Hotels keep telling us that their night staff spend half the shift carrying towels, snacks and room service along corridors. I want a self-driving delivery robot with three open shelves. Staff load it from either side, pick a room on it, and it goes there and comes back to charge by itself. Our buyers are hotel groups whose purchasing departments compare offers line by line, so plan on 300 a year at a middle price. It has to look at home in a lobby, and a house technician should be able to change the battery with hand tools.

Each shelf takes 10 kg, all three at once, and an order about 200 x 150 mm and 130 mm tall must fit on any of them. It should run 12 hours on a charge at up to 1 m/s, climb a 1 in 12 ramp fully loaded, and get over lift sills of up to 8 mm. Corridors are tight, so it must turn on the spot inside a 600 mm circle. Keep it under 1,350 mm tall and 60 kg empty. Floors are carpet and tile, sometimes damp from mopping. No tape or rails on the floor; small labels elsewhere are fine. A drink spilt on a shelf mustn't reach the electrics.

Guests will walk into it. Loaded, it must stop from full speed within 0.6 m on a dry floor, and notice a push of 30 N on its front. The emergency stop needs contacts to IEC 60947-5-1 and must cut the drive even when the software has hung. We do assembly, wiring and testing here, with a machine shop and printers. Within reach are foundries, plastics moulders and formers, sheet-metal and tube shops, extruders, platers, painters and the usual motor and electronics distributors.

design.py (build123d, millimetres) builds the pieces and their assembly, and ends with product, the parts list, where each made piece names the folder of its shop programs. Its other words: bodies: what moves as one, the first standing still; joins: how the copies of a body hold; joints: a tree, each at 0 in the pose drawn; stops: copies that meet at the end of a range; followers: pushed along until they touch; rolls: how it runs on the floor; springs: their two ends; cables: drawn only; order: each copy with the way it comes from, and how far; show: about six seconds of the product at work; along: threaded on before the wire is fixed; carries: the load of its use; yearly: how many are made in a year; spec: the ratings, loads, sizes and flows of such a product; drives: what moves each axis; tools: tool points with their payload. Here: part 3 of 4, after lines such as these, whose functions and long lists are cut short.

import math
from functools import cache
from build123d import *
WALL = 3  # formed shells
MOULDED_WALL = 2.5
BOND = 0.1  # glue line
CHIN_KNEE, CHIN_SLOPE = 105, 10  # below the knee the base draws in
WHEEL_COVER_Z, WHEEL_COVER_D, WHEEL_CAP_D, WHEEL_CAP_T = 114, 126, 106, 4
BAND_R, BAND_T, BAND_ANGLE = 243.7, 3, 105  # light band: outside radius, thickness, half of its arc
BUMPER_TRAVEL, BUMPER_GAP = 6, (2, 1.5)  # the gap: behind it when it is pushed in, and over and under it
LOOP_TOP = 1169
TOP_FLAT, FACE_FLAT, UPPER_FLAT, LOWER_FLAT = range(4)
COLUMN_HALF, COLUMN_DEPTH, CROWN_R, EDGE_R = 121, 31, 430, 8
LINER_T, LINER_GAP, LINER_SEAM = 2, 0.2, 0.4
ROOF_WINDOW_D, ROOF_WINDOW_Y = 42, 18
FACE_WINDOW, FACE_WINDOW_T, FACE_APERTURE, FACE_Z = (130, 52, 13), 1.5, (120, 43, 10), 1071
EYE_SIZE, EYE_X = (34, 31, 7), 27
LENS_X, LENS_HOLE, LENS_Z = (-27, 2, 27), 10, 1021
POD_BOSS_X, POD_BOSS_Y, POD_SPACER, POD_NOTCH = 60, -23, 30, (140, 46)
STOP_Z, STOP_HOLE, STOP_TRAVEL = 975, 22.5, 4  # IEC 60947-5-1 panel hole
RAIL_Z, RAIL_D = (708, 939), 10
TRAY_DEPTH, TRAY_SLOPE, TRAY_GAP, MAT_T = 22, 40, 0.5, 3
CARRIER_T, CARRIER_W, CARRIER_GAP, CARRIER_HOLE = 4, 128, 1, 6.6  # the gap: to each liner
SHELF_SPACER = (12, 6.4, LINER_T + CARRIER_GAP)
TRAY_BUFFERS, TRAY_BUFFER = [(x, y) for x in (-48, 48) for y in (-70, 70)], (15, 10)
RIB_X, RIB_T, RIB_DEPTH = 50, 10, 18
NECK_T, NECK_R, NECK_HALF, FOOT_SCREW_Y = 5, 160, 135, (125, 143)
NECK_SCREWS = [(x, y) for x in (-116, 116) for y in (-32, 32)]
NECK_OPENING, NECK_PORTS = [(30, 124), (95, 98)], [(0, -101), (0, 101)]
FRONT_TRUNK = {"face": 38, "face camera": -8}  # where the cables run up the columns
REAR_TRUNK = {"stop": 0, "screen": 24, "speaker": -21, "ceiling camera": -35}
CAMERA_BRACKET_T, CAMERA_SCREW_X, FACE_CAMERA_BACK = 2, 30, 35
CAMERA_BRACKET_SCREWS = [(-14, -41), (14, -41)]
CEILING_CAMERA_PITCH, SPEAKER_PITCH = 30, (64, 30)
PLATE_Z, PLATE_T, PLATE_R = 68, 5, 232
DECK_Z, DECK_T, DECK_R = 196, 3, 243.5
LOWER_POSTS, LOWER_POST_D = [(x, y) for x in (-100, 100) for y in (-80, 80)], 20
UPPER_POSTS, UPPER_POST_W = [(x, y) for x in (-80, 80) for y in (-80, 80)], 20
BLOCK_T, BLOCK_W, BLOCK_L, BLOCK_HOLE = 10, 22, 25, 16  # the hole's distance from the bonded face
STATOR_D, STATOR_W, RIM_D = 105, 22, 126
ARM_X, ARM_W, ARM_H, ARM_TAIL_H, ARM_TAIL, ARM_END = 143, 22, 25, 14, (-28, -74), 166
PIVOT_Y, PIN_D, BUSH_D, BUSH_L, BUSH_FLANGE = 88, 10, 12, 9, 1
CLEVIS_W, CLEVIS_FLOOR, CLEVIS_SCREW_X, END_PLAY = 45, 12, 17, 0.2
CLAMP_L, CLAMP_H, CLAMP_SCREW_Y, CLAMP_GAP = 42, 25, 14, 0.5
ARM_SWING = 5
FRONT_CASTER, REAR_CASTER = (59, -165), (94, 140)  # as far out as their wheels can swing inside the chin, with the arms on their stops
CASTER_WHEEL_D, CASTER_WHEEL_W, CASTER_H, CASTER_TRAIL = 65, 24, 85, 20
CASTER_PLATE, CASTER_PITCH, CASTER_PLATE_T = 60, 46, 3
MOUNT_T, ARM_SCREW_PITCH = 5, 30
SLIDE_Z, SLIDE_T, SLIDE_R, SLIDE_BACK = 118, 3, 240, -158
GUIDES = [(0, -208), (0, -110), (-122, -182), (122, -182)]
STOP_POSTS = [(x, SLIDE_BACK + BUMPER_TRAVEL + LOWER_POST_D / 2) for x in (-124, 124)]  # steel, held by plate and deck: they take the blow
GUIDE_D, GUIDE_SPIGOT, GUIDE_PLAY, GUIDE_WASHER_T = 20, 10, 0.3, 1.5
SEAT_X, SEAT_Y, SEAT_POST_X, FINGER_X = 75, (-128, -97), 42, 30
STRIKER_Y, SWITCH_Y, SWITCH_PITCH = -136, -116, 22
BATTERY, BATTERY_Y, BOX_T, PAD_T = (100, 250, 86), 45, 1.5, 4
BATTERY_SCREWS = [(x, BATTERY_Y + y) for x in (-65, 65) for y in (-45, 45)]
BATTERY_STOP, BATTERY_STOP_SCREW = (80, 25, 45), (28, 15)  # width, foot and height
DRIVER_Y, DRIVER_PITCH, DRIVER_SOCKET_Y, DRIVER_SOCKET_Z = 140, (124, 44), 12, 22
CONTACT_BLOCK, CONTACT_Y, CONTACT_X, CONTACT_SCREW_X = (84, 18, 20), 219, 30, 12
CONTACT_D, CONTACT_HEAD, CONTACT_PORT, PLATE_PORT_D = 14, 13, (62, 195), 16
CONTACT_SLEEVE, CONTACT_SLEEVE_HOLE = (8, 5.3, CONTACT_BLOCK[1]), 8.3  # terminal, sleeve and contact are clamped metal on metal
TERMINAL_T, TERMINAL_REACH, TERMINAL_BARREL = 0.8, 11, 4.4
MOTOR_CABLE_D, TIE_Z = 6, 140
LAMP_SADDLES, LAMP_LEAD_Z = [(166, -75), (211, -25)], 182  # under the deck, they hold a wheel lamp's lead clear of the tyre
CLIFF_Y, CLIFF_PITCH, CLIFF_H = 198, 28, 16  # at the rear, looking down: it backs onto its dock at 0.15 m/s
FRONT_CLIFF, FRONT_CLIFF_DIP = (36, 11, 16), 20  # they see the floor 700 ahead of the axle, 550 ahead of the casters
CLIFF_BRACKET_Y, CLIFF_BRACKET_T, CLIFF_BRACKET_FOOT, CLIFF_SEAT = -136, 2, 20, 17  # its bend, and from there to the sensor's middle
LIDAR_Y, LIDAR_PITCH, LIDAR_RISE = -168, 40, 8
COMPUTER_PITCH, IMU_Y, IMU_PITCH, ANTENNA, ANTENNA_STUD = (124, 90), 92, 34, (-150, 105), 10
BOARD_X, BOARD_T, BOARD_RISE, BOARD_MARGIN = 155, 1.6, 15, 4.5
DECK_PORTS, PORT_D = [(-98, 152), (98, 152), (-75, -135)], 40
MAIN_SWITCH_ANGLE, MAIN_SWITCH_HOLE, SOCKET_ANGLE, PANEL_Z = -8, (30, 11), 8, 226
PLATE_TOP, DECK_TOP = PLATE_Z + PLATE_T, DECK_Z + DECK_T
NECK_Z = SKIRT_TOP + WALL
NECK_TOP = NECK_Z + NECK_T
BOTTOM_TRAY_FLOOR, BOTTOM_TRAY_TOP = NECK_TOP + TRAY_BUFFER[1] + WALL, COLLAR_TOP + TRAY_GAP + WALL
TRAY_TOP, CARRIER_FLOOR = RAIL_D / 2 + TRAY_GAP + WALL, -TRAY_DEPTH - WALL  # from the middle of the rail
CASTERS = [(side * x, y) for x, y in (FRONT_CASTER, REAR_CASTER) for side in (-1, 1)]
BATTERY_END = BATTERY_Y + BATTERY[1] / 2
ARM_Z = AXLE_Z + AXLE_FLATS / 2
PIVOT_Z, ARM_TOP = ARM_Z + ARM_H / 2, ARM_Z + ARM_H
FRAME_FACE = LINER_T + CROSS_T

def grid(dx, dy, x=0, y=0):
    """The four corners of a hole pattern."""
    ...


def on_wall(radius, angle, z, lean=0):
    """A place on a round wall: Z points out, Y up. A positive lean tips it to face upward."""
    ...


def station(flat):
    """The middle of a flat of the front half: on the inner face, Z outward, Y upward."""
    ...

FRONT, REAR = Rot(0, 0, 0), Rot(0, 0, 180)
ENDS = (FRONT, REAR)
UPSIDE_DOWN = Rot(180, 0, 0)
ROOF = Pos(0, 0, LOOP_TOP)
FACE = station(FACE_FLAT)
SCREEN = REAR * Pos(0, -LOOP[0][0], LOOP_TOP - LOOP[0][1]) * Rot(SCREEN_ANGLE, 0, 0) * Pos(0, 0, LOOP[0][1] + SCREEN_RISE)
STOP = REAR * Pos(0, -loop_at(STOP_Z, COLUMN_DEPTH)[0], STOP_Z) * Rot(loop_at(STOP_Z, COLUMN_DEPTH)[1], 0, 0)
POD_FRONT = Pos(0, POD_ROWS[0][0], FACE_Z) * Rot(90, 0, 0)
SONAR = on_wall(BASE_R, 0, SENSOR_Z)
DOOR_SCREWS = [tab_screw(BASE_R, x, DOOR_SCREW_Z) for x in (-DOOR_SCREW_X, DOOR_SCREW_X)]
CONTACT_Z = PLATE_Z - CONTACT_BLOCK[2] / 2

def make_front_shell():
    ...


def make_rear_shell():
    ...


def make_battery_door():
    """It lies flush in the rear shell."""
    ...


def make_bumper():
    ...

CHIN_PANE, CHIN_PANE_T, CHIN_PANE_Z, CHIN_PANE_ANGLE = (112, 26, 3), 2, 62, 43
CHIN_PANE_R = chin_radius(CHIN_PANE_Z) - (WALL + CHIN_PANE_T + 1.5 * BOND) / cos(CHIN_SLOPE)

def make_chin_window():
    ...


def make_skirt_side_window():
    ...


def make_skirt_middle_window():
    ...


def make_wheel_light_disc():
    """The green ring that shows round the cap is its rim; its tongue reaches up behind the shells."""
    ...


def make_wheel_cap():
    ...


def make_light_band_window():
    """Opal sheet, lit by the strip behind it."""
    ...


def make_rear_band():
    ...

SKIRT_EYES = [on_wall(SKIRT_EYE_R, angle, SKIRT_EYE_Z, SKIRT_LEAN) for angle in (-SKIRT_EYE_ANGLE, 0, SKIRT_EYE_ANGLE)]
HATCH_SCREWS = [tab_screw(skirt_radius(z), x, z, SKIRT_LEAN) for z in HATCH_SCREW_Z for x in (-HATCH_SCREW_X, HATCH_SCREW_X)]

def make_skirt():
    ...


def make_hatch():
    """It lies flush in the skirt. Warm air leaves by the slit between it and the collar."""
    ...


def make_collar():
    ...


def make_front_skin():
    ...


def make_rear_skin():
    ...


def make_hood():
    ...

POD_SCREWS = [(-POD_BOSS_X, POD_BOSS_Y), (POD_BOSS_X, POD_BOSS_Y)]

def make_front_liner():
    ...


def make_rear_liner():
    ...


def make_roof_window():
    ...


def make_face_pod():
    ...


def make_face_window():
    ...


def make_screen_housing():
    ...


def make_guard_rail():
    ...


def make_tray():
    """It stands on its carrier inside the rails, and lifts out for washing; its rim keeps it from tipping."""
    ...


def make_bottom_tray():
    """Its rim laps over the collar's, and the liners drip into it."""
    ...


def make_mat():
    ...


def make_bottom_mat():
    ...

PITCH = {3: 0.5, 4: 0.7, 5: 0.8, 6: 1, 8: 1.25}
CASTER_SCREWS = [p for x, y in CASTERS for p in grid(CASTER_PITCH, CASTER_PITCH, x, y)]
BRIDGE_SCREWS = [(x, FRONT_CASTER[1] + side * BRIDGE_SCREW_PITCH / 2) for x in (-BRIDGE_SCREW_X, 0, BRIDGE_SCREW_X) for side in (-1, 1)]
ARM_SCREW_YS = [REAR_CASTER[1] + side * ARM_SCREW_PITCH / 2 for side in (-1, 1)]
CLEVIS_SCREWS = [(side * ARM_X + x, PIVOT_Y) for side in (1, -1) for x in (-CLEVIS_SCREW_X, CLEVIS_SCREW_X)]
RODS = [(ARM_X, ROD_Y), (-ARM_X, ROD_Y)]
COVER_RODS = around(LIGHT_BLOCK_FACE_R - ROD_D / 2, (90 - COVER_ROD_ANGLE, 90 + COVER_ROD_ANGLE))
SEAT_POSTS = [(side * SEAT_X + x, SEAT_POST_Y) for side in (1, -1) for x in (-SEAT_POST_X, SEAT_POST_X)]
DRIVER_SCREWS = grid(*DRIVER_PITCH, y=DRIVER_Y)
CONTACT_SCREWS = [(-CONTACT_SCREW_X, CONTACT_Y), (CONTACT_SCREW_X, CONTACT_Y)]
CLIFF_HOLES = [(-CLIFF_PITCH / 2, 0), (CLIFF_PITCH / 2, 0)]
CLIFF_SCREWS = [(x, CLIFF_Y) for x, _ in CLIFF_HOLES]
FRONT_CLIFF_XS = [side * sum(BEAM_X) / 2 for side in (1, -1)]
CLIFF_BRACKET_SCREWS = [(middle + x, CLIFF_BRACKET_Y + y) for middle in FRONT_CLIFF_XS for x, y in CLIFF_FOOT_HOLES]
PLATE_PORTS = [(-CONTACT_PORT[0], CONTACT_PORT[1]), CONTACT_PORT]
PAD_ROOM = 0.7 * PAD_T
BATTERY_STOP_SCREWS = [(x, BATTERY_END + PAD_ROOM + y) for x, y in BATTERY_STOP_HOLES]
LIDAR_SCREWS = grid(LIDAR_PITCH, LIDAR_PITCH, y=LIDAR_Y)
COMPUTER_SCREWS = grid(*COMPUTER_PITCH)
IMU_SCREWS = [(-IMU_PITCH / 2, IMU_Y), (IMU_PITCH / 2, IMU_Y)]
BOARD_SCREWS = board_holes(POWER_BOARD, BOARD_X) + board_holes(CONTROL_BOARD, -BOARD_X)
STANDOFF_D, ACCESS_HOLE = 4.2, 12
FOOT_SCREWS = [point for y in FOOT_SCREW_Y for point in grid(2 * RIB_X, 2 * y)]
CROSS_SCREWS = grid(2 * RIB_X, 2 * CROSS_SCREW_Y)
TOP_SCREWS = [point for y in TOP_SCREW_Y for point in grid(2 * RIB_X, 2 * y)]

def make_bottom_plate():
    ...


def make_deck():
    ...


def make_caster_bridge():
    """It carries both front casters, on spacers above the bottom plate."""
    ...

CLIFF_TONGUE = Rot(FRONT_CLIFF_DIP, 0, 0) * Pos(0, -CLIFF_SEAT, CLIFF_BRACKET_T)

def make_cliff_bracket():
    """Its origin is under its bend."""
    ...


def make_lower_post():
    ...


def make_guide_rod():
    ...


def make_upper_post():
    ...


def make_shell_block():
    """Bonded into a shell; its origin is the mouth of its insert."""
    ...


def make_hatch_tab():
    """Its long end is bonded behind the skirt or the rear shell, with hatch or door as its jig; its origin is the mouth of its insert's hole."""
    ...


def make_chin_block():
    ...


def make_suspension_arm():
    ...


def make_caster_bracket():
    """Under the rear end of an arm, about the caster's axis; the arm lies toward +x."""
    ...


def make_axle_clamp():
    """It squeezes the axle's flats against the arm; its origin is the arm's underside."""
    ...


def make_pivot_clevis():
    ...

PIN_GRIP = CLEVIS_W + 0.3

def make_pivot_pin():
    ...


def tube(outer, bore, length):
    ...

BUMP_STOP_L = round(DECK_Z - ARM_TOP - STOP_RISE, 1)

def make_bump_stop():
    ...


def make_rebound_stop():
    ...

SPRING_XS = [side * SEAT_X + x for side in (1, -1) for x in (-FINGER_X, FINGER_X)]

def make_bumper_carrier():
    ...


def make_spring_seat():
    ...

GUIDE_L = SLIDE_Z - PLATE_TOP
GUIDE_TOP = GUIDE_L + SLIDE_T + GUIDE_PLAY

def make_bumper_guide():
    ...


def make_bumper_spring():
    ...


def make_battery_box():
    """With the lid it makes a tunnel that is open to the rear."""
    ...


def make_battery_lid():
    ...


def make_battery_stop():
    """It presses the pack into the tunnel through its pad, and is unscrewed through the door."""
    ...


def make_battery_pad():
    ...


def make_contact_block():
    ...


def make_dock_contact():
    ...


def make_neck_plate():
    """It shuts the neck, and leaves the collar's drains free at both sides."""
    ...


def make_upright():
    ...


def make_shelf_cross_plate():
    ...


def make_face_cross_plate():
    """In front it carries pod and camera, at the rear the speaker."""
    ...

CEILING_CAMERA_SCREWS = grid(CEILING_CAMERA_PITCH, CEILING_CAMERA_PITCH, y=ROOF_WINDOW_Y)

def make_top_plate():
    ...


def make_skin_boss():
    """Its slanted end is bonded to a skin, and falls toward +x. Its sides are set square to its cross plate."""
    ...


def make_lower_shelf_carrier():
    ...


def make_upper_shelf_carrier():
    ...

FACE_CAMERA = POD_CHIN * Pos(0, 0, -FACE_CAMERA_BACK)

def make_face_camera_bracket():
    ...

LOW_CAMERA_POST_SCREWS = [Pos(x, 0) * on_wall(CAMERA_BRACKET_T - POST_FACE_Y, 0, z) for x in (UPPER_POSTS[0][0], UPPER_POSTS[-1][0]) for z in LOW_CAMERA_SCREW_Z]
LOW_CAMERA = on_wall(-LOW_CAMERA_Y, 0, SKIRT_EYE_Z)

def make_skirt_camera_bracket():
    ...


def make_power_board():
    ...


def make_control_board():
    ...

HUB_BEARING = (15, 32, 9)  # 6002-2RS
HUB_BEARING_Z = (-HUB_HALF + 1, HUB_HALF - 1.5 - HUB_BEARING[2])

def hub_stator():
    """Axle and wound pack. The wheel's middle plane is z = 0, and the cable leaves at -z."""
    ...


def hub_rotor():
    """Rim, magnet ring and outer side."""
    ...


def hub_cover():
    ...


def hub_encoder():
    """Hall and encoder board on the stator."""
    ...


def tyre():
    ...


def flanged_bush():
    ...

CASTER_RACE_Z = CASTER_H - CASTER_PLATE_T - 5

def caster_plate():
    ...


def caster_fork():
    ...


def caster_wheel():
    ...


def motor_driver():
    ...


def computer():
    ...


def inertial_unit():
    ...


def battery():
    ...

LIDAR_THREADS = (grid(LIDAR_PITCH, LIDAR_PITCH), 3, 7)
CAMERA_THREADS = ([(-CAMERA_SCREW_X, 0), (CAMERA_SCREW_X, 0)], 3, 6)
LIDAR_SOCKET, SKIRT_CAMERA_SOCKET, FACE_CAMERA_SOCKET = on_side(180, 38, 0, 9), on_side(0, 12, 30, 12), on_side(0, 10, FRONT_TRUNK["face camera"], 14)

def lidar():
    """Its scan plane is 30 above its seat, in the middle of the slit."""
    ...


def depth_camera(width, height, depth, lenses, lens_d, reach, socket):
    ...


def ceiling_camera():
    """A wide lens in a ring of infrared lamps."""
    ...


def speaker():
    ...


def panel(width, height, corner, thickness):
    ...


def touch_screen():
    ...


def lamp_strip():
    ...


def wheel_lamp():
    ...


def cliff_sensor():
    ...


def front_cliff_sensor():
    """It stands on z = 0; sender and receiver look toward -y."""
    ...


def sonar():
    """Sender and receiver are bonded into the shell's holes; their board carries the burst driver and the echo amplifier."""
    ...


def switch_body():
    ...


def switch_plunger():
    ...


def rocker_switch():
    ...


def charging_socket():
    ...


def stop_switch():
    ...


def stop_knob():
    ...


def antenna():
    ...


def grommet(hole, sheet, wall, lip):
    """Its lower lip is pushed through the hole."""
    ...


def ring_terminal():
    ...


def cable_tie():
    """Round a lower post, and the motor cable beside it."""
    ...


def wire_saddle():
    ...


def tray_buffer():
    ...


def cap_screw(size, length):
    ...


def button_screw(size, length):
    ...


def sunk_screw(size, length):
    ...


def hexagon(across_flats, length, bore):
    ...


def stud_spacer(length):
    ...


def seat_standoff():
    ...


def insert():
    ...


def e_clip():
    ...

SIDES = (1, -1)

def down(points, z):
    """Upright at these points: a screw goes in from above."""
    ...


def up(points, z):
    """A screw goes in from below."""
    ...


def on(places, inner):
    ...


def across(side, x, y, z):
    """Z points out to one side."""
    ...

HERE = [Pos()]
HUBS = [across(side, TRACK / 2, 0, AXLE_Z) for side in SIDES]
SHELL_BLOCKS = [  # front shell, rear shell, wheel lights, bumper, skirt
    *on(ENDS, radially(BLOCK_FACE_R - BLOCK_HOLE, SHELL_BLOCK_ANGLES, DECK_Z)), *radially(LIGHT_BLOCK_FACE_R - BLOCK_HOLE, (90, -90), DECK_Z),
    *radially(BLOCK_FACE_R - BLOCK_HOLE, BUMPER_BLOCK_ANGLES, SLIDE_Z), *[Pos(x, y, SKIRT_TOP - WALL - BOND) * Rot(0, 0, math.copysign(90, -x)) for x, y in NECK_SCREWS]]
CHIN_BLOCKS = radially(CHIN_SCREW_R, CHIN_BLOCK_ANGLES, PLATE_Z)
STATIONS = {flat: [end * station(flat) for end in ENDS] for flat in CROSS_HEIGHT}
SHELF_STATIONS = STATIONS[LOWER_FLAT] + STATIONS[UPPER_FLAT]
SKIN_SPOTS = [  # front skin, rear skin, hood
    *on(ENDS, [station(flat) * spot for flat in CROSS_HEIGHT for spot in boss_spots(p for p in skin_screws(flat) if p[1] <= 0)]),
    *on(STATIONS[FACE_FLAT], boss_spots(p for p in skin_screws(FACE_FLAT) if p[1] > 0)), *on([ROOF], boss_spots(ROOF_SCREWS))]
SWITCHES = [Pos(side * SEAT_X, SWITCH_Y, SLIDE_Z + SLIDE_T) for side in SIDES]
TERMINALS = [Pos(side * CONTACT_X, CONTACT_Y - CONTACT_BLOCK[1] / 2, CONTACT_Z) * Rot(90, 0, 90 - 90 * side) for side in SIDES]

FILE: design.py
TIES = [Pos(side * LOWER_POSTS[-1][0], LOWER_POSTS[-1][1], TIE_Z) * Rot(0, 0, 90 + 90 * side) for side in SIDES]
SADDLES = [end * station(flat) * Pos(x, 0, FRAME_FACE) for flat in (LOWER_FLAT, UPPER_FLAT) for end, runs in zip(ENDS, (FRONT_TRUNK, REAR_TRUNK)) for x in runs.values()]
LAMP_LEAD_ANGLE = math.degrees(math.atan2(LAMP_SADDLES[1][0] - LAMP_SADDLES[0][0], LAMP_SADDLES[1][1] - LAMP_SADDLES[0][1]))
DECK_SADDLES = [Pos(side * x, y, DECK_Z) * Rot(0, 0, -side * LAMP_LEAD_ANGLE) * UPSIDE_DOWN for side in SIDES for x, y in LAMP_SADDLES]
SHELF_SCREWS = [(side * RIB_X, 0) for side in SIDES]
COVER_FIXINGS = on([REAR], HATCH_SCREWS + DOOR_SCREWS)
CLIFF_BRACKETS = [Pos(x, CLIFF_BRACKET_Y, DECK_TOP) for x in FRONT_CLIFF_XS]
FRONT_CLIFFS = on(CLIFF_BRACKETS, [CLIFF_TONGUE])
BATTERY_STOP_PLACE = Pos(0, BATTERY_END + PAD_ROOM, PLATE_TOP)
BOARD_Z = DECK_TOP + BOARD_RISE
DISPLAY = POD_FRONT * Pos(0, 0, -MOULDED_WALL - BOND - 4)
MAIN_SWITCH, SOCKET = (REAR * on_wall(BAND_R, angle, PANEL_Z) for angle in (MAIN_SWITCH_ANGLE, SOCKET_ANGLE))
SPEAKER, CEILING_CAMERA = REAR * FACE * Pos(0, 0, FRAME_FACE), ROOF * Pos(0, ROOF_WINDOW_Y, FRAME_FACE)
SHELF_FLOORS = [BOTTOM_TRAY_FLOOR, *(z - TRAY_DEPTH for z in RAIL_Z)]

PLACES = {
    "Bottom plate": [Pos(0, 0, PLATE_Z)],
    "Plate grommet": down(PLATE_PORTS, PLATE_Z),
    "Caster plate": down(CASTERS, 0),
    "Caster fork": down(CASTERS, 0),
    "Caster wheel": [across(1, x, y + CASTER_TRAIL, CASTER_WHEEL_D / 2) for x, y in CASTERS],
    "Caster screw": up(CASTER_SCREWS, CASTER_H - CASTER_PLATE_T),
    "Caster bridge": [Pos(0, 0, CASTER_H)],
    "Bridge spacer": down(BRIDGE_SCREWS, PLATE_TOP),
    "Bridge screw": down(BRIDGE_SCREWS, CASTER_H + MOUNT_T),
    "Contact block": [Pos(0, CONTACT_Y, CONTACT_Z)],
    "Dock contact": [Pos(side * CONTACT_X, CONTACT_Y + CONTACT_BLOCK[1] / 2, CONTACT_Z) * Rot(-90, 0, 0) for side in SIDES],
    "Contact sleeve": on(TERMINALS, [Pos(0, 0, -CONTACT_BLOCK[1])]),
    "Ring terminal": TERMINALS,
    "Contact screw": on(TERMINALS, [Pos(0, 0, TERMINAL_T)]),
    "Contact block screw": up(CONTACT_SCREWS, PLATE_Z - CONTACT_BLOCK[2]),
    "Cliff sensor": [Pos(0, CLIFF_Y, PLATE_Z - CLIFF_H)],
    "Cliff sensor screw": up(CLIFF_SCREWS, PLATE_Z - CLIFF_H),
    "Hub stator": HUBS,
    "Hub encoder": on(HUBS, [Pos(0, 0, -STATOR_W / 2 - 1)]),
    "Hub rotor": HUBS,
    "Hub cover": HUBS,
    "Tyre": HUBS,
    "Hub bearing inner ring": on(HUBS, [Pos(0, 0, z) for z in HUB_BEARING_Z]),
    "Hub bearing outer ring": on(HUBS, [Pos(0, 0, z) for z in HUB_BEARING_Z]),
    "Suspension arm": [Pos(side * ARM_X, PIVOT_Y, PIVOT_Z) for side in SIDES],
    "Pivot bush": [Pos(side * ARM_X, 0) * across(face, ARM_W / 2, PIVOT_Y, PIVOT_Z) for side in SIDES for face in SIDES],
    "Axle clamp": [Pos(side * ARM_X, 0, ARM_Z) for side in SIDES],
    "Clamp screw": up([(side * ARM_X, y) for side in SIDES for y in (-CLAMP_SCREW_Y, CLAMP_SCREW_Y)], ARM_Z - CLAMP_GAP - CLAMP_H),
    "Caster bracket": [Pos(side * REAR_CASTER[0], REAR_CASTER[1], CASTER_H) * Rot(0, 0, 90 - 90 * side) for side in SIDES],
    "Bracket screw": up([(side * ARM_X, y) for side in SIDES for y in ARM_SCREW_YS], CASTER_H),
    "Pivot clevis": [Pos(side * ARM_X, PIVOT_Y, PLATE_TOP) for side in SIDES],
    "Clevis screw": up(CLEVIS_SCREWS, PLATE_Z),
    "Pivot pin": [across(side, ARM_X - CLEVIS_W / 2, PIVOT_Y, PIVOT_Z) for side in SIDES],
    "Pin clip": [across(side, ARM_X - CLEVIS_W / 2 + PIN_GRIP + 0.05, PIVOT_Y, PIVOT_Z) for side in SIDES],
    "Guide rod": down(RODS + COVER_RODS, PLATE_TOP),
    "Rod screw": up(RODS, PLATE_Z) + down(RODS + COVER_RODS, DECK_TOP),
    "Rebound stop": down(RODS, PLATE_TOP),
    "Bump stop": down(RODS, DECK_Z - BUMP_STOP_L),
    "Bumper guide": down(GUIDES, PLATE_TOP),
    "Seat standoff": down(SEAT_POSTS, PLATE_TOP),
    "Slide foot screw": up(GUIDES + SEAT_POSTS, PLATE_Z),
    "Bumper carrier": [Pos(0, 0, SLIDE_Z)],
    "Bumper": HERE,
    "Guide washer": down(GUIDES, PLATE_TOP + GUIDE_TOP),
    "Slide top screw": down(GUIDES, PLATE_TOP + GUIDE_TOP + GUIDE_WASHER_T) + down(SEAT_POSTS, SLIDE_Z + SLIDE_T),
    "Bumper spring": [Pos(x, SLIDE_BACK, SLIDE_Z + SLIDE_T / 2) * Rot(-90, 0, 0) for x in SPRING_XS],
    "Spring seat": [Pos(side * SEAT_X, 0, SLIDE_Z) for side in SIDES],
    "Bumper switch": SWITCHES,
    "Switch plunger": on(SWITCHES, [on_wall(SWITCH_Y - STRIKER_Y, 0, 6)]),
    "Switch screw": on(SWITCHES, down([(-SWITCH_PITCH / 2, 0), (SWITCH_PITCH / 2, 0)], 10)),
    "Battery box": [Pos(0, BATTERY_Y, PLATE_TOP)],
    "Battery": [Pos(0, BATTERY_Y, PLATE_TOP + BOX_T)],
    "Battery stop": [BATTERY_STOP_PLACE],
    "Battery pad": [BATTERY_STOP_PLACE * on_wall(0, 0, BATTERY_STOP[2] / 2 + 4)],
    "Battery lid": [Pos(0, BATTERY_Y, PLATE_TOP + BOX_T)],
    "Battery screw": down(BATTERY_SCREWS, PLATE_TOP + 2 * BOX_T) + down(BATTERY_STOP_SCREWS, PLATE_TOP + BOX_T),
    "Motor driver": [Pos(0, DRIVER_Y, DECK_TOP)],
    "Driver screw with thread lock": down(DRIVER_SCREWS, DECK_TOP + 2),
    "Lower post": down(LOWER_POSTS + STOP_POSTS, PLATE_TOP),
    "Cable tie": TIES,
    "Upper post": down(UPPER_POSTS, DECK_TOP),
    "Post screw": up(LOWER_POSTS + STOP_POSTS, PLATE_Z) + up(UPPER_POSTS, DECK_Z) + down(LOWER_POSTS + STOP_POSTS, DECK_TOP) + down(UPPER_POSTS, NECK_TOP),
    "Deck": [Pos(0, 0, DECK_Z)],
    "Grommet": down(DECK_PORTS, DECK_Z),
    "Board standoff": down(BOARD_SCREWS, DECK_Z),
    "Power board": [Pos(BOARD_X, 0, BOARD_Z)],
    "Control board": [Pos(-BOARD_X, 0, BOARD_Z)],
    "Board screw": down(BOARD_SCREWS, BOARD_Z + BOARD_T),
    "Cliff bracket": CLIFF_BRACKETS,
    "Cliff bracket screw": down(CLIFF_BRACKET_SCREWS, DECK_TOP + CLIFF_BRACKET_T),
    "Front cliff sensor": FRONT_CLIFFS,
    "Front cliff screw": on(FRONT_CLIFFS, down(CLIFF_HOLES, FRONT_CLIFF[1])),
    "Lidar spacer": down(LIDAR_SCREWS, DECK_TOP),
    "Lidar": [Pos(0, LIDAR_Y, DECK_TOP + LIDAR_RISE)],
    "Lidar screw": up(LIDAR_SCREWS, DECK_Z),
    "Computer": [Pos(0, 0, DECK_TOP)],
    "Computer screw": down(COMPUTER_SCREWS, DECK_TOP + 2),
    "Inertial unit": [Pos(0, IMU_Y, DECK_TOP)],
    "Inertial unit screw": down(IMU_SCREWS, DECK_TOP + 2),
    "Antenna": down([ANTENNA], DECK_TOP),
    "Antenna nut": up([ANTENNA], DECK_Z),
    "Band lamp": HERE,
    "Wheel light disc": [Rot(0, 0, side * 90) for side in SIDES],
    "Wheel lamp": [Rot(0, 0, side * 90) for side in SIDES],
    "Wheel cap": [on_wall(BAND_R + BOND, side * 90, WHEEL_COVER_Z) for side in SIDES],
    "Front shell": HERE,
    "Rear shell": [REAR],
    "Chin window": [on_wall(CHIN_PANE_R, side * CHIN_PANE_ANGLE, CHIN_PANE_Z, -CHIN_SLOPE) for side in SIDES],
    "Sonar": [SONAR],
    "Battery door": [REAR],
    "Shell block": SHELL_BLOCKS,
    "Block insert": SHELL_BLOCKS,
    "Block screw": on(SHELL_BLOCKS[:14], [Pos(0, 0, DECK_T)]),
    "Chin block": CHIN_BLOCKS,
    "Chin screw": on(CHIN_BLOCKS, up([(0, 0)], -BLOCK_T)),
    "Light band window": HERE,
    "Rear band": [REAR],
    "Main switch": [MAIN_SWITCH],
    "Charging socket": [SOCKET],
    "Socket nut": [SOCKET * Pos(0, 0, -BAND_T - 0.15) * UPSIDE_DOWN],
    "Skirt camera bracket": HERE,
    "Skirt camera": [LOW_CAMERA],
    "Camera screw": on([LOW_CAMERA, FACE_CAMERA], up(CAMERA_THREADS[0], -CAMERA_BRACKET_T)),
    "Skirt bracket screw": LOW_CAMERA_POST_SCREWS,
    "Skirt": HERE,
    "Skirt side window": on(SKIRT_EYES[::-2], [Pos(0, 0, BOND)]),
    "Skirt middle window": [SKIRT_EYES[1] * Pos(0, 0, BOND)],
    "Hatch tab": on(COVER_FIXINGS, [Pos(0, 0, -WALL - 1.5 * BOND)]),
    "Hatch insert": on(COVER_FIXINGS, [Pos(0, 0, -WALL)]),
    "Hatch": [REAR],
    "Hatch screw": COVER_FIXINGS,
    "Collar": HERE,
    "Neck plate": [Pos(0, 0, NECK_Z)],
    "Neck grommet": down(NECK_PORTS, NECK_Z),
    "Neck screw": down(NECK_SCREWS, NECK_TOP),
    "Upright": on(ENDS, [Pos(side * RIB_X, 0) for side in SIDES]),
    "Foot screw": up(FOOT_SCREWS, NECK_Z),
    "Shelf cross plate": on(SHELF_STATIONS, [Pos(0, 0, LINER_T)]),
    "Face cross plate": on(STATIONS[FACE_FLAT], [Pos(0, 0, LINER_T)]),
    "Top plate": [ROOF * Pos(0, 0, LINER_T)],
    "Frame screw": on(SHELF_STATIONS + STATIONS[FACE_FLAT], up(CROSS_SCREWS, LINER_T)) + on([ROOF], up(TOP_SCREWS, LINER_T)),
    "Wire saddle": SADDLES + DECK_SADDLES,
    "Face camera bracket": [FACE],
    "Face camera": [FACE_CAMERA],
    "Speaker": [SPEAKER],
    "Ceiling camera": [CEILING_CAMERA],
    "Fitting screw": on([FACE], down(CAMERA_BRACKET_SCREWS, FRAME_FACE + 2)) + on([SPEAKER], down(grid(*SPEAKER_PITCH), 2)) + on([ROOF], down(CEILING_CAMERA_SCREWS, FRAME_FACE + 2)),
    "Tray buffer": down(TRAY_BUFFERS, NECK_TOP),
    "Bottom tray": [Pos(0, 0, BOTTOM_TRAY_TOP)],
    "Front liner": HERE,
    "Rear liner": [REAR],
    "Front skin": HERE,
    "Rear skin": [REAR],
    "Hood": HERE,
    "Skin boss": on(SKIN_SPOTS, [Pos(0, 0, FRAME_FACE)]),
    "Skin insert": on(SKIN_SPOTS, up([(0, 0)], FRAME_FACE)) + on([FACE], up(POD_SCREWS, FRAME_FACE + POD_SPACER)),
    "Pod spacer": on([FACE], up(POD_SCREWS, FRAME_FACE + POD_SPACER)),
    "Skin screw": on(SKIN_SPOTS, [UPSIDE_DOWN]) + on([FACE], up(POD_SCREWS, 0)),
    "Stop switch": [STOP],
    "Stop knob": [STOP],
    "Stop switch nut": [STOP * Pos(0, 0, -WALL - 0.3) * UPSIDE_DOWN],
    "Roof window": [Pos(0, ROOF_WINDOW_Y, LOOP_TOP + COLUMN_DEPTH)],
    "Screen housing": [SCREEN],
    "Touch screen": [SCREEN * Pos(0, 0, BOND)],
    "Face pod": [FACE],
    "Face window": [POD_FRONT * Pos(0, 0, BOND)],
    "Face display": [DISPLAY],
    "Eye": on([DISPLAY], [Pos(side * EYE_X, 0, 4) for side in SIDES]),
    "Lower shelf carrier": [Pos(0, 0, RAIL_Z[0])],
    "Upper shelf carrier": [Pos(0, 0, RAIL_Z[1])],
    "Guard rail": [Pos(0, 0, z) * end for z in RAIL_Z for end in ENDS],
    "Shelf spacer": on(SHELF_STATIONS, up(SHELF_SCREWS, LINER_T)),
    "Shelf screw": on(SHELF_STATIONS, up(SHELF_SCREWS, -CARRIER_GAP - CARRIER_T)),
    "Tray": [Pos(0, 0, z + TRAY_TOP) for z in RAIL_Z],
    "Bottom mat": [Pos(0, 0, SHELF_FLOORS[0])],
    "Mat": [Pos(0, 0, z) for z in SHELF_FLOORS[1:]],
}


def at(name, part):
    return [place * part for place in PLACES[name]]

if __name__ == "__main__":
    assembly = Compound(children=[
        *at("Bottom plate", make_bottom_plate()),  # Bottom plate
        *at("Plate grommet", grommet(PLATE_PORT_D, PLATE_T, 2, 1)),  # Plate grommet
        *at("Caster plate", caster_plate()),  # Caster plate
        *at("Caster fork", caster_fork()),  # Caster fork
        *at("Caster wheel", caster_wheel()),  # Caster wheel
        *at("Caster screw", button_screw(5, 8)),  # Caster screw
        *at("Caster bridge", make_caster_bridge()),  # Caster bridge
        *at("Bridge spacer", tube(10, 5.3, CASTER_H - PLATE_TOP)),  # Bridge spacer
        *at("Bridge screw", cap_screw(5, 25)),  # Bridge screw
        *at("Contact block", make_contact_block()),  # Contact block
        *at("Dock contact", make_dock_contact()),  # Dock contact
        *at("Contact sleeve", tube(*CONTACT_SLEEVE)),  # Contact sleeve
        *at("Ring terminal", ring_terminal()),  # Ring terminal
        *at("Contact screw", cap_screw(5, 25)),  # Contact screw
        *at("Contact block screw", cap_screw(4, 25)),  # Contact block screw
        *at("Cliff sensor", cliff_sensor()),  # Cliff sensor
        *at("Cliff sensor screw", cap_screw(3, 20)),  # Cliff sensor screw
        *at("Hub stator", hub_stator()),  # Hub stator
        *at("Hub encoder", hub_encoder()),  # Hub encoder
        *at("Hub rotor", hub_rotor()),  # Hub rotor
        *at("Hub cover", hub_cover()),  # Hub cover
        *at("Tyre", tyre()),  # Tyre
        *at("Hub bearing inner ring", tube(20.4, HUB_BEARING[0], HUB_BEARING[2])),  # Hub bearing inner ring
        *at("Hub bearing outer ring", tube(HUB_BEARING[1], 20.5, HUB_BEARING[2])),  # Hub bearing outer ring
        *at("Suspension arm", make_suspension_arm()),  # Suspension arm
        *at("Pivot bush", flanged_bush()),  # Pivot bush
        *at("Axle clamp", make_axle_clamp()),  # Axle clamp
        *at("Clamp screw", cap_screw(6, 40)),  # Clamp screw
        *at("Caster bracket", make_caster_bracket()),  # Caster bracket
        *at("Bracket screw", button_screw(6, 16)),  # Bracket screw
        *at("Pivot clevis", make_pivot_clevis()),  # Pivot clevis
        *at("Clevis screw", cap_screw(6, 16)),  # Clevis screw
        *at("Pivot pin", make_pivot_pin()),  # Pivot pin
        *at("Pin clip", e_clip()),  # Pin clip
        *at("Guide rod", make_guide_rod()),  # Guide rod
        *at("Rod screw", cap_screw(6, 16)),  # Rod screw
        *at("Rebound stop", make_rebound_stop()),  # Rebound stop
        *at("Bump stop", make_bump_stop()),  # Bump stop
        *at("Bumper guide", make_bumper_guide()),  # Bumper guide
        *at("Seat standoff", seat_standoff()),  # Seat standoff
        *at("Slide foot screw", cap_screw(5, 16)),  # Slide foot screw
        *at("Bumper carrier", make_bumper_carrier()),  # Bumper carrier
        *at("Bumper", make_bumper()),  # Bumper
        *at("Guide washer", tube(GUIDE_D, 5.3, GUIDE_WASHER_T)),  # Guide washer
        *at("Slide top screw", cap_screw(5, 12)),  # Slide top screw
        *at("Bumper spring", make_bumper_spring()),  # Bumper spring
        *at("Spring seat", make_spring_seat()),  # Spring seat
        *at("Bumper switch", switch_body()),  # Bumper switch
        *at("Switch plunger", switch_plunger()),  # Switch plunger
        *at("Switch screw", cap_screw(3, 14)),  # Switch screw
        *at("Battery box", make_battery_box()),  # Battery box
        *at("Battery", battery()),  # Battery
        *at("Battery stop", make_battery_stop()),  # Battery stop
        *at("Battery pad", make_battery_pad()),  # Battery pad
        *at("Battery lid", make_battery_lid()),  # Battery lid
        *at("Battery screw", cap_screw(5, 8)),  # Battery screw
        *at("Motor driver", motor_driver()),  # Motor driver
        *at("Driver screw with thread lock", button_screw(4, 8)),  # Driver screw with thread lock
        *at("Lower post", make_lower_post()),  # Lower post
        *at("Cable tie", cable_tie()),  # Cable tie
        *at("Upper post", make_upper_post()),  # Upper post
        *at("Post screw", cap_screw(8, 20)),  # Post screw
        *at("Deck", make_deck()),  # Deck
        *at("Grommet", grommet(PORT_D, DECK_T, 3, 2)),  # Grommet
        *at("Board standoff", tube(STANDOFF_D, 3, DECK_T + BOARD_RISE)),  # Board standoff
        *at("Power board", make_power_board()),  # Power board
        *at("Control board", make_control_board()),  # Control board
        *at("Board screw", cap_screw(3, 6)),  # Board screw
        *at("Cliff bracket", make_cliff_bracket()),  # Cliff bracket
        *at("Cliff bracket screw", cap_screw(3, 5)),  # Cliff bracket screw
        *at("Front cliff sensor", front_cliff_sensor()),  # Front cliff sensor
        *at("Front cliff screw", cap_screw(3, 14)),  # Front cliff screw
        *at("Lidar spacer", tube(8, 3.2, LIDAR_RISE)),  # Lidar spacer
        *at("Lidar", lidar()),  # Lidar
        *at("Lidar screw", cap_screw(3, 16)),  # Lidar screw
        *at("Computer", computer()),  # Computer
        *at("Computer screw", cap_screw(3, 5)),  # Computer screw
        *at("Inertial unit", inertial_unit()),  # Inertial unit
        *at("Inertial unit screw", cap_screw(3, 5)),  # Inertial unit screw
        *at("Antenna", antenna()),  # Antenna
        *at("Antenna nut", hexagon(10, 5.2, 6)),  # Antenna nut
        *at("Band lamp", lamp_strip()),  # Band lamp
        *at("Wheel light disc", make_wheel_light_disc()),  # Wheel light disc
        *at("Wheel lamp", wheel_lamp()),  # Wheel lamp
        *at("Wheel cap", make_wheel_cap()),  # Wheel cap
        *at("Front shell", make_front_shell()),  # Front shell
        *at("Rear shell", make_rear_shell()),  # Rear shell
        *at("Battery door", make_battery_door()),  # Battery door
        *at("Chin window", make_chin_window()),  # Chin window
        *at("Sonar", sonar()),  # Sonar
        *at("Shell block", make_shell_block()),  # Shell block
        *at("Block insert", insert()),  # Block insert
        *at("Block screw", button_screw(4, 8)),  # Block screw
        *at("Chin block", make_chin_block()),  # Chin block
        *at("Chin screw", button_screw(4, 16)),  # Chin screw
        *at("Light band window", make_light_band_window()),  # Light band window
        *at("Rear band", make_rear_band()),  # Rear band
        *at("Main switch", rocker_switch()),  # Main switch
        *at("Charging socket", charging_socket()),  # Charging socket
        *at("Socket nut", hexagon(15, 3, 12)),  # Socket nut
        *at("Skirt camera bracket", make_skirt_camera_bracket()),  # Skirt camera bracket
        *at("Skirt camera", depth_camera(116, 24, 24, (-48, 0, 48), 12, 30, SKIRT_CAMERA_SOCKET)),  # Skirt camera
        *at("Camera screw", cap_screw(3, 6)),  # Camera screw
        *at("Skirt bracket screw", button_screw(4, 8)),  # Skirt bracket screw
        *at("Skirt", make_skirt()),  # Skirt
        *at("Skirt side window", make_skirt_side_window()),  # Skirt side window
        *at("Skirt middle window", make_skirt_middle_window()),  # Skirt middle window
        *at("Hatch tab", make_hatch_tab()),  # Hatch tab
        *at("Hatch insert", insert()),  # Hatch insert
        *at("Hatch", make_hatch()),  # Hatch
        *at("Hatch screw", button_screw(4, 8)),  # Hatch screw
        *at("Collar", make_collar()),  # Collar
        *at("Neck plate", make_neck_plate()),  # Neck plate
        *at("Neck grommet", grommet(PORT_D, NECK_T, 3, 2)),  # Neck grommet
        *at("Neck screw", button_screw(4, 16)),  # Neck screw
        *at("Upright", make_upright()),  # Upright
        *at("Foot screw", sunk_screw(5, 12)),  # Foot screw
        *at("Shelf cross plate", make_shelf_cross_plate()),  # Shelf cross plate
        *at("Face cross plate", make_face_cross_plate()),  # Face cross plate
        *at("Top plate", make_top_plate()),  # Top plate
        *at("Frame screw", sunk_screw(4, 12)),  # Frame screw
        *at("Wire saddle", wire_saddle()),  # Wire saddle
        *at("Face camera bracket", make_face_camera_bracket()),  # Face camera bracket
        *at("Face camera", depth_camera(74, 20, 20, LENS_X, 9, 32, FACE_CAMERA_SOCKET)),  # Face camera
        *at("Speaker", speaker()),  # Speaker
        *at("Ceiling camera", ceiling_camera()),  # Ceiling camera
        *at("Fitting screw", cap_screw(3, 5)),  # Fitting screw
        *at("Tray buffer", tray_buffer()),  # Tray buffer
        *at("Bottom tray", make_bottom_tray()),  # Bottom tray
        *at("Front liner", make_front_liner()),  # Front liner
        *at("Rear liner", make_rear_liner()),  # Rear liner
        *at("Front skin", make_front_skin()),  # Front skin
        *at("Rear skin", make_rear_skin()),  # Rear skin
        *at("Hood", make_hood()),  # Hood
        *at("Skin boss", make_skin_boss()),  # Skin boss
        *at("Skin insert", insert()),  # Skin insert
        *at("Pod spacer", stud_spacer(POD_SPACER)),  # Pod spacer
        *at("Skin screw", button_screw(4, 12)),  # Skin screw
        *at("Stop switch", stop_switch()),  # Stop switch
        *at("Stop knob", stop_knob()),  # Stop knob
        *at("Stop switch nut", hexagon(26, 4, 22)),  # Stop switch nut
        *at("Roof window", make_roof_window()),  # Roof window
        *at("Screen housing", make_screen_housing()),  # Screen housing
        *at("Touch screen", touch_screen()),  # Touch screen
        *at("Face pod", make_face_pod()),  # Face pod
        *at("Face window", make_face_window()),  # Face window
        *at("Face display", panel(124, 48, 10, 4)),  # Face display
        *at("Eye", panel(*EYE_SIZE, MOULDED_WALL + 2 * BOND + FACE_WINDOW_T)),  # Eye
        *at("Lower shelf carrier", make_lower_shelf_carrier()),  # Lower shelf carrier
        *at("Upper shelf carrier", make_upper_shelf_carrier()),  # Upper shelf carrier
        *at("Guard rail", make_guard_rail()),  # Guard rail
        *at("Shelf spacer", tube(*SHELF_SPACER)),  # Shelf spacer
        *at("Shelf screw", button_screw(5, 20)),  # Shelf screw
        *at("Tray", make_tray()),  # Tray
        *at("Bottom mat", make_bottom_mat()),  # Bottom mat
        *at("Mat", make_mat()),  # Mat
    ])


# The product


def copies(name, first=1, last=None):
    return [f"{name}-{k}" for k in range(first, (last or len(PLACES[name])) + 1)]


def every(*names):
    return [copy for name in names for copy in copies(name)]


def share(k, count, *names):
    """The copies that belong to the k-th of so many like units."""
    return [copy for name in names for n in [len(PLACES[name]) // count] for copy in copies(name, k * n + 1, (k + 1) * n)]


def xyz(place, x=0, y=0, z=0):
    return [round(v, 2) for v in (place * Pos(x, y, z)).position]


def axis_of(place, sign=1):
    return [round(sign * v, 4) for v in place.z_axis.direction]


def thread(d, pitch, start, end, male=False, points=((0, 0),)):
    return [{"male": male, "d": d, "pitch": pitch, "from": [x, y, start], "to": [x, y, end]} for x, y in points]


def made(material, finish, *names):
    return {name: {"folder": name.lower().replace(" ", "_"), "material": material, "finish": finish} for name in names}


def standard(size, *names):
    return {name: {"bought": size} for name in names}


def unit(name, finish, grams, material="ABS", **more):
    return {"bought": name, "finish": finish, "material": material, "grams": grams, **more}


HUB_MOTOR = "6.5 inch brushless hub motor 48 V 150 W, direct drive, with Hall sensors and 4096 count encoder"
CASTER = "swivel castor 65 mm, polyurethane wheel, 600 N"
LIMIT_SWITCH = "plunger limit switch 30 V 1 A, 7 mm overtravel"
STOP_BUTTON = "emergency stop button 22 mm, latching, 2 NC contacts 24 V 3 A to IEC 60947-5-1"
EYES = "face display 5 V 2 W with two blue LED eyes"
CAMERA_HOLES = thread(3, PITCH[3], 0, CAMERA_THREADS[2], points=CAMERA_THREADS[0])

PIECES = {
    **made("ABS", "white plastic", "Front shell", "Rear shell", "Bumper", "Collar", "Front skin", "Rear skin", "Hood", "Front liner", "Rear liner", "Face pod", "Screen housing",
           "Bottom tray", "Wheel cap", "Rear band", "Battery door", "Shell block", "Chin block", "Skin boss", "Hatch tab"),
    **made("ABS", "#2a78b0 paint", "Skirt", "Hatch"),
    **made("acrylic", "#1a7cff plastic", "Light band window"),
    **made("acrylic", "#35d862 plastic", "Wheel light disc"),
    **made("acrylic", "#3a1014 plastic", "Chin window"),
    **made("acrylic", "black plastic", "Skirt side window", "Skirt middle window", "Roof window"),  # they pass the infrared of the cameras behind them
    **made("acrylic", "#0c1a78 plastic", "Face window"),
    **made("PC", "clear", "Tray"),
    **made("silicone", "light grey rubber", "Mat", "Bottom mat"),
    **made("foam", "black rubber", "Battery pad"),
    **made("rubber NBR", "black rubber", "Bump stop", "Rebound stop"),
    **made("acetal (POM)", "black plastic", "Contact block", "Bumper guide"),
    **made("brass C360", "nickel", "Dock contact"),
    **made("mild steel S235", "zinc steel", "Bottom plate", "Deck", "Caster bridge", "Caster bracket"),
    **made("free-cutting steel 11SMnPb30", "zinc steel", "Lower post", "Upper post"),
    **made("steel C45", "zinc steel", "Suspension arm", "Axle clamp"),
    **made("steel DC01", "zinc steel", "Battery box", "Battery lid", "Battery stop", "Cliff bracket"),
    **made("stainless steel 303", "stainless steel", "Pivot pin", "Guide rod"),
    **made("stainless steel 304", "stainless steel", "Bumper spring"),
    **made("aluminium 6061-T6", "aluminium", "Pivot clevis", "Neck plate", "Upright", "Shelf cross plate", "Face cross plate", "Top plate"),
    **made("aluminium 5052-H32", "aluminium", "Bumper carrier", "Spring seat", "Face camera bracket", "Skirt camera bracket"),
    **made("mild steel S235", "white paint", "Lower shelf carrier", "Upper shelf carrier"),
    **made("structural steel S355", "white paint", "Guard rail"),
    **made("FR4", "green plastic", "Power board", "Control board"),
    "Hub stator": unit(HUB_MOTOR, "copper", 1250, "steel"),
    "Hub encoder": unit(HUB_MOTOR, "green plastic", 15, "FR4"),
    "Hub rotor": unit(HUB_MOTOR, "aluminium", 850, "aluminium"),
    "Hub cover": unit(HUB_MOTOR, "aluminium", 140, "aluminium"),
    "Tyre": unit(HUB_MOTOR, "black rubber", 440, "rubber"),
    "Hub bearing inner ring": unit(HUB_MOTOR, "steel", 10, "steel"),
    "Hub bearing outer ring": unit(HUB_MOTOR, "steel", 20, "steel"),
    "Caster plate": unit(CASTER, "zinc steel", 130, "steel"),
    "Caster fork": unit(CASTER, "zinc steel", 130, "steel"),
    "Caster wheel": unit(CASTER, "dark grey plastic", 95, "polyurethane"),
    "Pivot bush": unit("flanged plain bearing 10 x 12 x 9, PTFE lined", "bronze", 3, "bronze"),
    "Battery": unit("lithium battery pack 48 V 17.5 Ah with protection board and thermistor", "#2456a8 plastic", 4200),
    "Motor driver": unit("two-channel brushless motor driver 48 V 2 x 15 A, CAN", "black aluminium", 430, "aluminium"),
    "Computer": unit("fanless navigation computer 12 V 12 W", "dark grey paint", 900, "aluminium"),
    "Inertial unit": unit("inertial sensor 5 V 0.3 W", "black plastic", 20),
    "Lidar": unit("lidar sensor 5 V 2 W, 12 m", "black plastic", 190, threads=thread(3, PITCH[3], 0, LIDAR_THREADS[2], points=LIDAR_THREADS[0])),
    "Skirt camera": unit("stereo depth camera 5 V 2 W", "black plastic", 110, threads=CAMERA_HOLES),
    "Face camera": unit("structured light depth camera 5 V 2 W", "black plastic", 50, threads=CAMERA_HOLES),
    "Ceiling camera": unit("infrared ceiling camera 5 V 2 W", "black plastic", 30),
    "Sonar": unit("ultrasonic range sensor module 40 kHz 5 V 0.1 W, with driver and echo amplifier, trigger and echo lines", "black plastic", 10),
    "Front cliff sensor": unit("infrared range sensor 5 V 0.2 W, 0.1 to 1.5 m, 100 readings a second, analogue output", "black plastic", 8),
    "Cliff sensor": unit("infrared cliff sensor 5 V 0.1 W", "black plastic", 8),
    "Bumper switch": unit(LIMIT_SWITCH, "black plastic", 10),
    "Switch plunger": unit(LIMIT_SWITCH, "red plastic", 1),
    "Stop switch": unit(STOP_BUTTON, "yellow plastic", 25, threads=thread(22, 1, 0, -11, male=True)),
    "Stop knob": unit(STOP_BUTTON, "red plastic", 8),
    "Stop switch nut": unit("panel nut M22 x 1", "black plastic", 2, threads=thread(22, 1, 0, 4)),
    "Main switch": unit("rocker switch 60 V DC 16 A, snap-in 30 x 11", "black plastic", 9),
    "Charging socket": unit("charging socket GX12, 2 poles, 60 V 5 A", "nickel", 9, "brass", threads=thread(12, 1, 0, -10, male=True)),
    "Socket nut": unit("panel nut M12 x 1", "nickel", 2, "brass", threads=thread(12, 1, 0, 3)),
    "Touch screen": unit("7 inch touch screen 12 V 4 W, 1024 x 600", "black plastic", 240, "glass"),
    "Face display": unit(EYES, "#0a1238 plastic", 40, "FR4"),
    "Eye": unit(EYES, "#1fb4ff plastic", 3),
    "Speaker": unit("speaker 8 ohm 3 W", "black plastic", 35),
    "Antenna": unit("antenna 2.4 GHz with M6 stud", "black plastic", 15, threads=thread(6, PITCH[6], 0, -ANTENNA_STUD, male=True)),
    "Band lamp": unit("self-adhesive LED strip 12 V 4 W, blue", "#1a7cff plastic", 50, "silicone"),
    "Wheel lamp": unit("self-adhesive LED strip 12 V 0.5 W, green", "#35d862 plastic", 2, "silicone"),
    "Grommet": unit("rubber grommet for a 40 mm hole", "black rubber", 5, "rubber"),
    "Plate grommet": unit("rubber grommet for a 16 mm hole", "black rubber", 2, "rubber"),
    "Neck grommet": unit("rubber grommet for a 40 mm hole in 5 mm plate", "black rubber", 6, "rubber"),
    "Ring terminal": unit("crimp ring terminal M5, 1.5 mm2", "nickel", 1, "copper"),
    "Cable tie": unit("cable tie 4.8 x 120", "black plastic", 1, "PA6", flexible=True),
    "Wire saddle": unit("self-adhesive wire saddle 8 x 14", "white plastic", 0.5, "PA6"),
    "Tray buffer": unit("rubber buffer 15 x 10 with M4 stud", "black rubber", 4, "rubber", threads=thread(4, PITCH[4], 0, -NECK_T, male=True)),
    "Bridge spacer": unit("spacer sleeve 5.3 x 10 x 12", "zinc steel", 5, "steel"),
    "Contact sleeve": unit("spacer sleeve 5.3 x 8 x 18", "nickel", 4, "brass"),
    "Lidar spacer": unit("spacer sleeve 3.2 x 8 x 8", "aluminium", 1, "aluminium"),
    "Shelf spacer": unit("spacer sleeve 6.4 x 12 x 3", "zinc steel", 1.9, "steel"),
    "Seat standoff": unit("hexagon standoff M5 x 45", "zinc steel", 13, "steel", threads=thread(5, PITCH[5], 0, GUIDE_L)),
    "Pod spacer": unit(f"hexagon standoff M4 x {POD_SPACER}, male and female", "nickel", 8, "brass",
                       threads=thread(4, PITCH[4], 0, -NECK_T, male=True) + thread(4, PITCH[4], POD_SPACER, 2.5)),
    "Guide washer": unit("mudguard washer 5.3 x 20 x 1.5", "zinc steel", 3.4, "steel"),
    **standard("STANDOFF M3x18", "Board standoff"),
    **standard("INSERT M4x6", "Block insert", "Skin insert", "Hatch insert"),
    **standard("DIN6799 8", "Pin clip"),
    **standard("ISO4032 M6", "Antenna nut"),
    # Screws get medium thread lock; those that pass through plastics have a nylon patch in its place
    **standard("ISO4762 M3x5", "Fitting screw", "Computer screw", "Inertial unit screw", "Cliff bracket screw"),
    **standard("ISO4762 M3x6", "Board screw", "Camera screw"),
    **standard("ISO4762 M3x14", "Switch screw", "Front cliff screw"),
    **standard("ISO4762 M3x16", "Lidar screw"),
    **standard("ISO4762 M3x20", "Cliff sensor screw"),
    **standard("ISO4762 M4x25", "Contact block screw"),
    **standard("ISO4762 M5x8", "Battery screw"),
    **standard("ISO4762 M5x12", "Slide top screw"),
    **standard("ISO4762 M5x16", "Slide foot screw"),
    **standard("ISO4762 M5x25", "Contact screw", "Bridge screw"),
    **standard("ISO4762 M6x16", "Clevis screw", "Rod screw"),
    **standard("ISO4762 M6x40", "Clamp screw"),
    **standard("ISO4762 M8x20", "Post screw"),
    **standard("ISO7380 M4x8", "Driver screw with thread lock", "Block screw", "Skirt bracket screw", "Hatch screw"),
    **standard("ISO7380 M4x12", "Skin screw"),
    **standard("ISO7380 M4x16", "Chin screw", "Neck screw"),
    **standard("ISO7380 M5x8", "Caster screw"),
    **standard("ISO7380 M5x20", "Shelf screw"),
    **standard("ISO7380 M6x16", "Bracket screw"),
    **standard("ISO10642 M4x12", "Frame screw"),
    **standard("ISO10642 M5x12", "Foot screw"),
}

HANDS = ("left", "right")
CORNERS = ("front right", "front left", "rear right", "rear left")
HUB_FIXED, HUB_TURNING = ("Hub stator", "Hub encoder", "Hub bearing inner ring"), ("Hub rotor", "Hub cover", "Tyre", "Hub bearing outer ring")
BLOCKS_OF = {"Front shell-1": (1, 4), "Rear shell-1": (5, 8), "Wheel light disc-1": (9, 9), "Wheel light disc-2": (10, 10), "Bumper-1": (11, 14), "Skirt-1": (15, 18)}
CHIN_BLOCKS_OF = {"Front shell-1": (1, 3), "Rear shell-1": (4, 7)}
TABS_OF = {"Skirt-1": (1, 4), "Rear shell-1": (5, 6)}
REAR_CASTER_OF = (3, 2)  # the left and the right arm's, counted from 0
BOSSES_OF = {"Front skin-1": (1, 6), "Rear skin-1": (7, 12), "Hood-1": (13, 20)}
POD_FIXINGS = (21, 22)

BODIES = {"frame": ["Bottom plate-1"], "bumper": every("Bumper", "Bumper carrier") + [c for name in ("Shell block", "Block insert", "Block screw") for c in copies(name, *BLOCKS_OF["Bumper-1"])]}
JOINTS = [{"name": "bumper", "type": "slide", "on": "frame", "moves": "bumper", "at": [0, GUIDES[0][1], SLIDE_Z], "axis": [0, 1, 0], "range": [0, BUMPER_TRAVEL]}]
STOPS = [{"joint": "bumper", "at": end, "between": ["Bumper carrier-1", stop]} for end, stop in ((0, "Bumper guide-1"), (BUMPER_TRAVEL, "Lower post-5"))]
SPRINGS = [{"copy": copy, "from": ["bumper", xyz(place)], "to": ["frame", xyz(place, z=SEAT_Y[0] - SLIDE_BACK)]} for copy, place in zip(copies("Bumper spring"), PLACES["Bumper spring"])]
for k, (hand, side) in enumerate(zip(HANDS, SIDES)):
    arm, wheel, switch = f"{hand} arm", f"{hand} wheel", f"{hand} switch"
    BODIES[arm] = share(k, 2, "Suspension arm", "Pivot bush", "Axle clamp", "Clamp screw", "Caster bracket", "Bracket screw", *HUB_FIXED)
    BODIES[arm] += share(REAR_CASTER_OF[k], 4, "Caster plate", "Caster screw")
    BODIES[wheel], BODIES[switch] = share(k, 2, *HUB_TURNING), share(k, 2, "Switch plunger")
    JOINTS += [
        {"name": arm, "type": "hinge", "on": "frame", "moves": arm, "at": [side * ARM_X, PIVOT_Y, PIVOT_Z], "axis": [1, 0, 0], "range": [-ARM_SWING, ARM_SWING]},
        {"name": wheel, "type": "hinge", "on": arm, "moves": wheel, "at": xyz(HUBS[k]), "axis": [1, 0, 0]},
        {"name": switch, "type": "slide", "on": "frame", "moves": switch, "at": xyz(PLACES["Switch plunger"][k]), "axis": [0, 1, 0], "range": [0, BUMPER_TRAVEL]}]
    STOPS += [{"joint": arm, "at": end, "between": share(k, 2, "Suspension arm", stop)} for end, stop in ((ARM_SWING, "Rebound stop"), (-ARM_SWING, "Bump stop"))]
for k, corner in enumerate(CORNERS):
    swivel, wheel = f"{corner} swivel", f"{corner} caster wheel"
    BODIES[swivel], BODIES[wheel] = share(k, 4, "Caster fork"), share(k, 4, "Caster wheel")
    JOINTS += [
        {"name": swivel, "type": "hinge", "on": f"{HANDS[REAR_CASTER_OF.index(k)]} arm" if k in REAR_CASTER_OF else "frame", "moves": swivel, "at": [*CASTERS[k], CASTER_RACE_Z], "axis": [0, 0, 1]},
        {"name": wheel, "type": "hinge", "on": swivel, "moves": wheel, "at": xyz(PLACES["Caster wheel"][k]), "axis": [1, 0, 0]}]
BODIES["stop knob"] = every("Stop knob")
JOINTS.append({"name": "stop knob", "type": "slide", "on": "frame", "moves": "stop knob", "at": xyz(STOP), "axis": axis_of(STOP, -1), "range": [0, STOP_TRAVEL],
               "holds_by": every("Stop switch", "Stop knob")})


def joined(how, host, guests):
    return [[guest, host, how] for guest in guests]


def paired(how, guests, hosts):
    return [[guest, host, how] for guest, host in zip(copies(guests), copies(hosts))]


JOINS = [
    *[join for name, hosts in (("Shell block", BLOCKS_OF), ("Chin block", CHIN_BLOCKS_OF), ("Skin boss", BOSSES_OF), ("Hatch tab", TABS_OF))
      for host, span in hosts.items() for join in joined("glue", host, copies(name, *span))],
    *paired("press", "Block insert", "Shell block"), *paired("press", "Skin insert", "Skin boss"), *joined("press", "Face pod-1", copies("Skin insert", *POD_FIXINGS)),
    *[join for k in (0, 1) for join in joined("press", f"Suspension arm-{k + 1}", share(k, 2, "Pivot bush"))],
    *paired("clamp", "Hub stator", "Axle clamp"), *paired("snap", "Pin clip", "Pivot pin"), *paired("press", "Bump stop", "Guide rod"), *paired("press", "Rebound stop", "Guide rod"),
    *joined("press", "Deck-1", copies("Board standoff")), *joined("snap", "Deck-1", copies("Grommet")), *joined("snap", "Bottom plate-1", copies("Plate grommet")),
    *joined("glue", "Deck-1", every("Light band window", "Rear band")), *paired("glue", "Band lamp", "Light band window"),
    *[[spacer, liner, "glue"] for spacer, liner in zip(copies("Shelf spacer"), 2 * [*2 * ["Front liner-1"], *2 * ["Rear liner-1"]])],
    *paired("glue", "Wheel cap", "Wheel light disc"), *paired("glue", "Wheel lamp", "Wheel light disc"), *paired("glue", "Battery pad", "Battery stop"),
    *joined("glue", "Front shell-1", every("Chin window", "Sonar")), *joined("snap", "Rear band-1", copies("Main switch")),
    *joined("glue", "Skirt-1", every("Skirt side window", "Skirt middle window")), *joined("glue", "Hood-1", every("Roof window", "Screen housing")),
    *paired("glue", "Touch screen", "Screen housing"), *joined("glue", "Face pod-1", every("Face window", "Face display")),
    *joined("weld", "Lower shelf carrier-1", copies("Guard rail", 1, 2)), *joined("weld", "Upper shelf carrier-1", copies("Guard rail", 3, 4)),
    *paired("press", "Hatch insert", "Hatch tab"), *joined("snap", "Neck plate-1", copies("Neck grommet")),
    *[[saddle, plate, "glue"] for saddle, plate in zip(copies("Wire saddle"), [plate for plate, runs in zip(copies("Shelf cross plate"), 2 * [FRONT_TRUNK, REAR_TRUNK]) for _ in runs])],
    *joined("glue", "Deck-1", copies("Wire saddle", len(SADDLES) + 1)),
    ["Cable tie-1", "Lower post-4", "tie"], ["Cable tie-2", "Lower post-2", "tie"],
    *paired("rests", "Mat", "Tray"), *paired("rests", "Bottom mat", "Bottom tray"),
    ["Tray-1", "Lower shelf carrier-1", "rests"], ["Tray-2", "Upper shelf carrier-1", "rests"],
    *[["Bottom tray-1", seat, "rests"] for seat in copies("Tray buffer")],
]

# Order of assembly

ABOVE, BELOW, AHEAD, BEHIND = [0, 0, 1], [0, 0, -1], [0, -1, 0], [0, 1, 0]


def put(names, way=None, travel=30):
    return [{"put": names, **({"from": way, "travel": travel} if way else {})}]


def slide(names, *path):
    return [{"put": names, "path": list(path)}]


def fit(name, first=1, last=None, travel=30, sign=1):
    """Each copy comes in along its own axis."""
    ways = {}
    for copy, place in zip(copies(name, first, last), PLACES[name][first - 1 :]):
        ways.setdefault(tuple(axis_of(place, sign)), []).append(copy)
    return [{"put": names, "from": list(way), "travel": travel} for way, names in ways.items()]


def group(name, *steps):
    return [{"group": name, "steps": [step for part in steps for step in part]}]


def with_inserts(name, insert, span):
    """Blocks and bosses get their inserts, and are then screwed to the frame, which is the jig in which the covers are bonded to them."""
    steps = []
    for k in range(span[0], span[1] + 1):
        way = axis_of(PLACES[name][k - 1], 1 if name == "Skin boss" else -1)
        steps += group(f"{name.lower()} {k}", put([f"{name}-{k}"]), fit(insert, k, k, 8)) + put([f"@{name.lower()} {k}"], way, 15)
    return steps


def shell_blocks(*hosts):
    span = BLOCKS_OF[hosts[0]][0], BLOCKS_OF[hosts[-1]][1]
    return with_inserts("Shell block", "Block insert", span) + fit("Block screw", *span)


def caster(k):
    return put(share(k, 4, "Caster plate", "Caster fork", "Caster wheel"), BELOW, 90) + fit("Caster screw", 4 * k + 1, 4 * k + 4)


def drive_unit(k):
    number, out, name = k + 1, [SIDES[k], 0, 0], f"{HANDS[k]} drive"
    return group(
        name, put(share(k, 2, "Suspension arm")), fit("Pivot bush", 2 * k + 1, 2 * k + 2), put(share(k, 2, *HUB_FIXED, *HUB_TURNING), out, 40),
        put(share(k, 2, "Axle clamp"), BELOW), fit("Clamp screw", 2 * k + 1, 2 * k + 2, 40), put(share(k, 2, "Caster bracket"), BELOW), fit("Bracket screw", 2 * k + 1, 2 * k + 2),
        put(share(k, 2, "Pivot clevis"), BELOW, 50), fit("Pivot pin", number, number, 55, -1), put(share(k, 2, "Pin clip"), [0, 0, SIDES[k]], 20)) + put([f"@{name}"], ABOVE, 220)


def front_cliff(k):
    name = f"{HANDS[k]} cliff sensor"
    return group(name, put(share(k, 2, "Cliff bracket")), fit("Front cliff sensor", k + 1, k + 1), fit("Front cliff screw", 2 * k + 1, 2 * k + 2)) + put([f"@{name}"], ABOVE)


def spring_seat(k):
    name = f"{HANDS[k]} spring seat"
    return group(name, put(share(k, 2, "Spring seat")), put(share(k, 2, "Bumper switch", "Switch plunger"), ABOVE),
        fit("Switch screw", 2 * k + 1, 2 * k + 2)) + slide([f"@{name}"], [0, 12, 0], [0, 0, 60])


def wheel_light(k):
    name, side = f"{HANDS[k]} wheel light", SIDES[k]
    return group(name, put(share(k, 2, "Wheel light disc")), put(share(k, 2, "Wheel cap"), [side, 0, 0]), put(share(k, 2, "Wheel lamp"), [-side, 0, 0])) + put([f"@{name}"], [side, 0, 0], 60)


def lining(k, name):
    spacers = [step for first in (2 * k + 1, 2 * k + 5) for step in fit("Shelf spacer", first, first + 1, 10)]
    return group(name.lower(), put([f"{name}-1"]), spacers) + put([f"@{name.lower()}"], [1, 0, 0], 300)
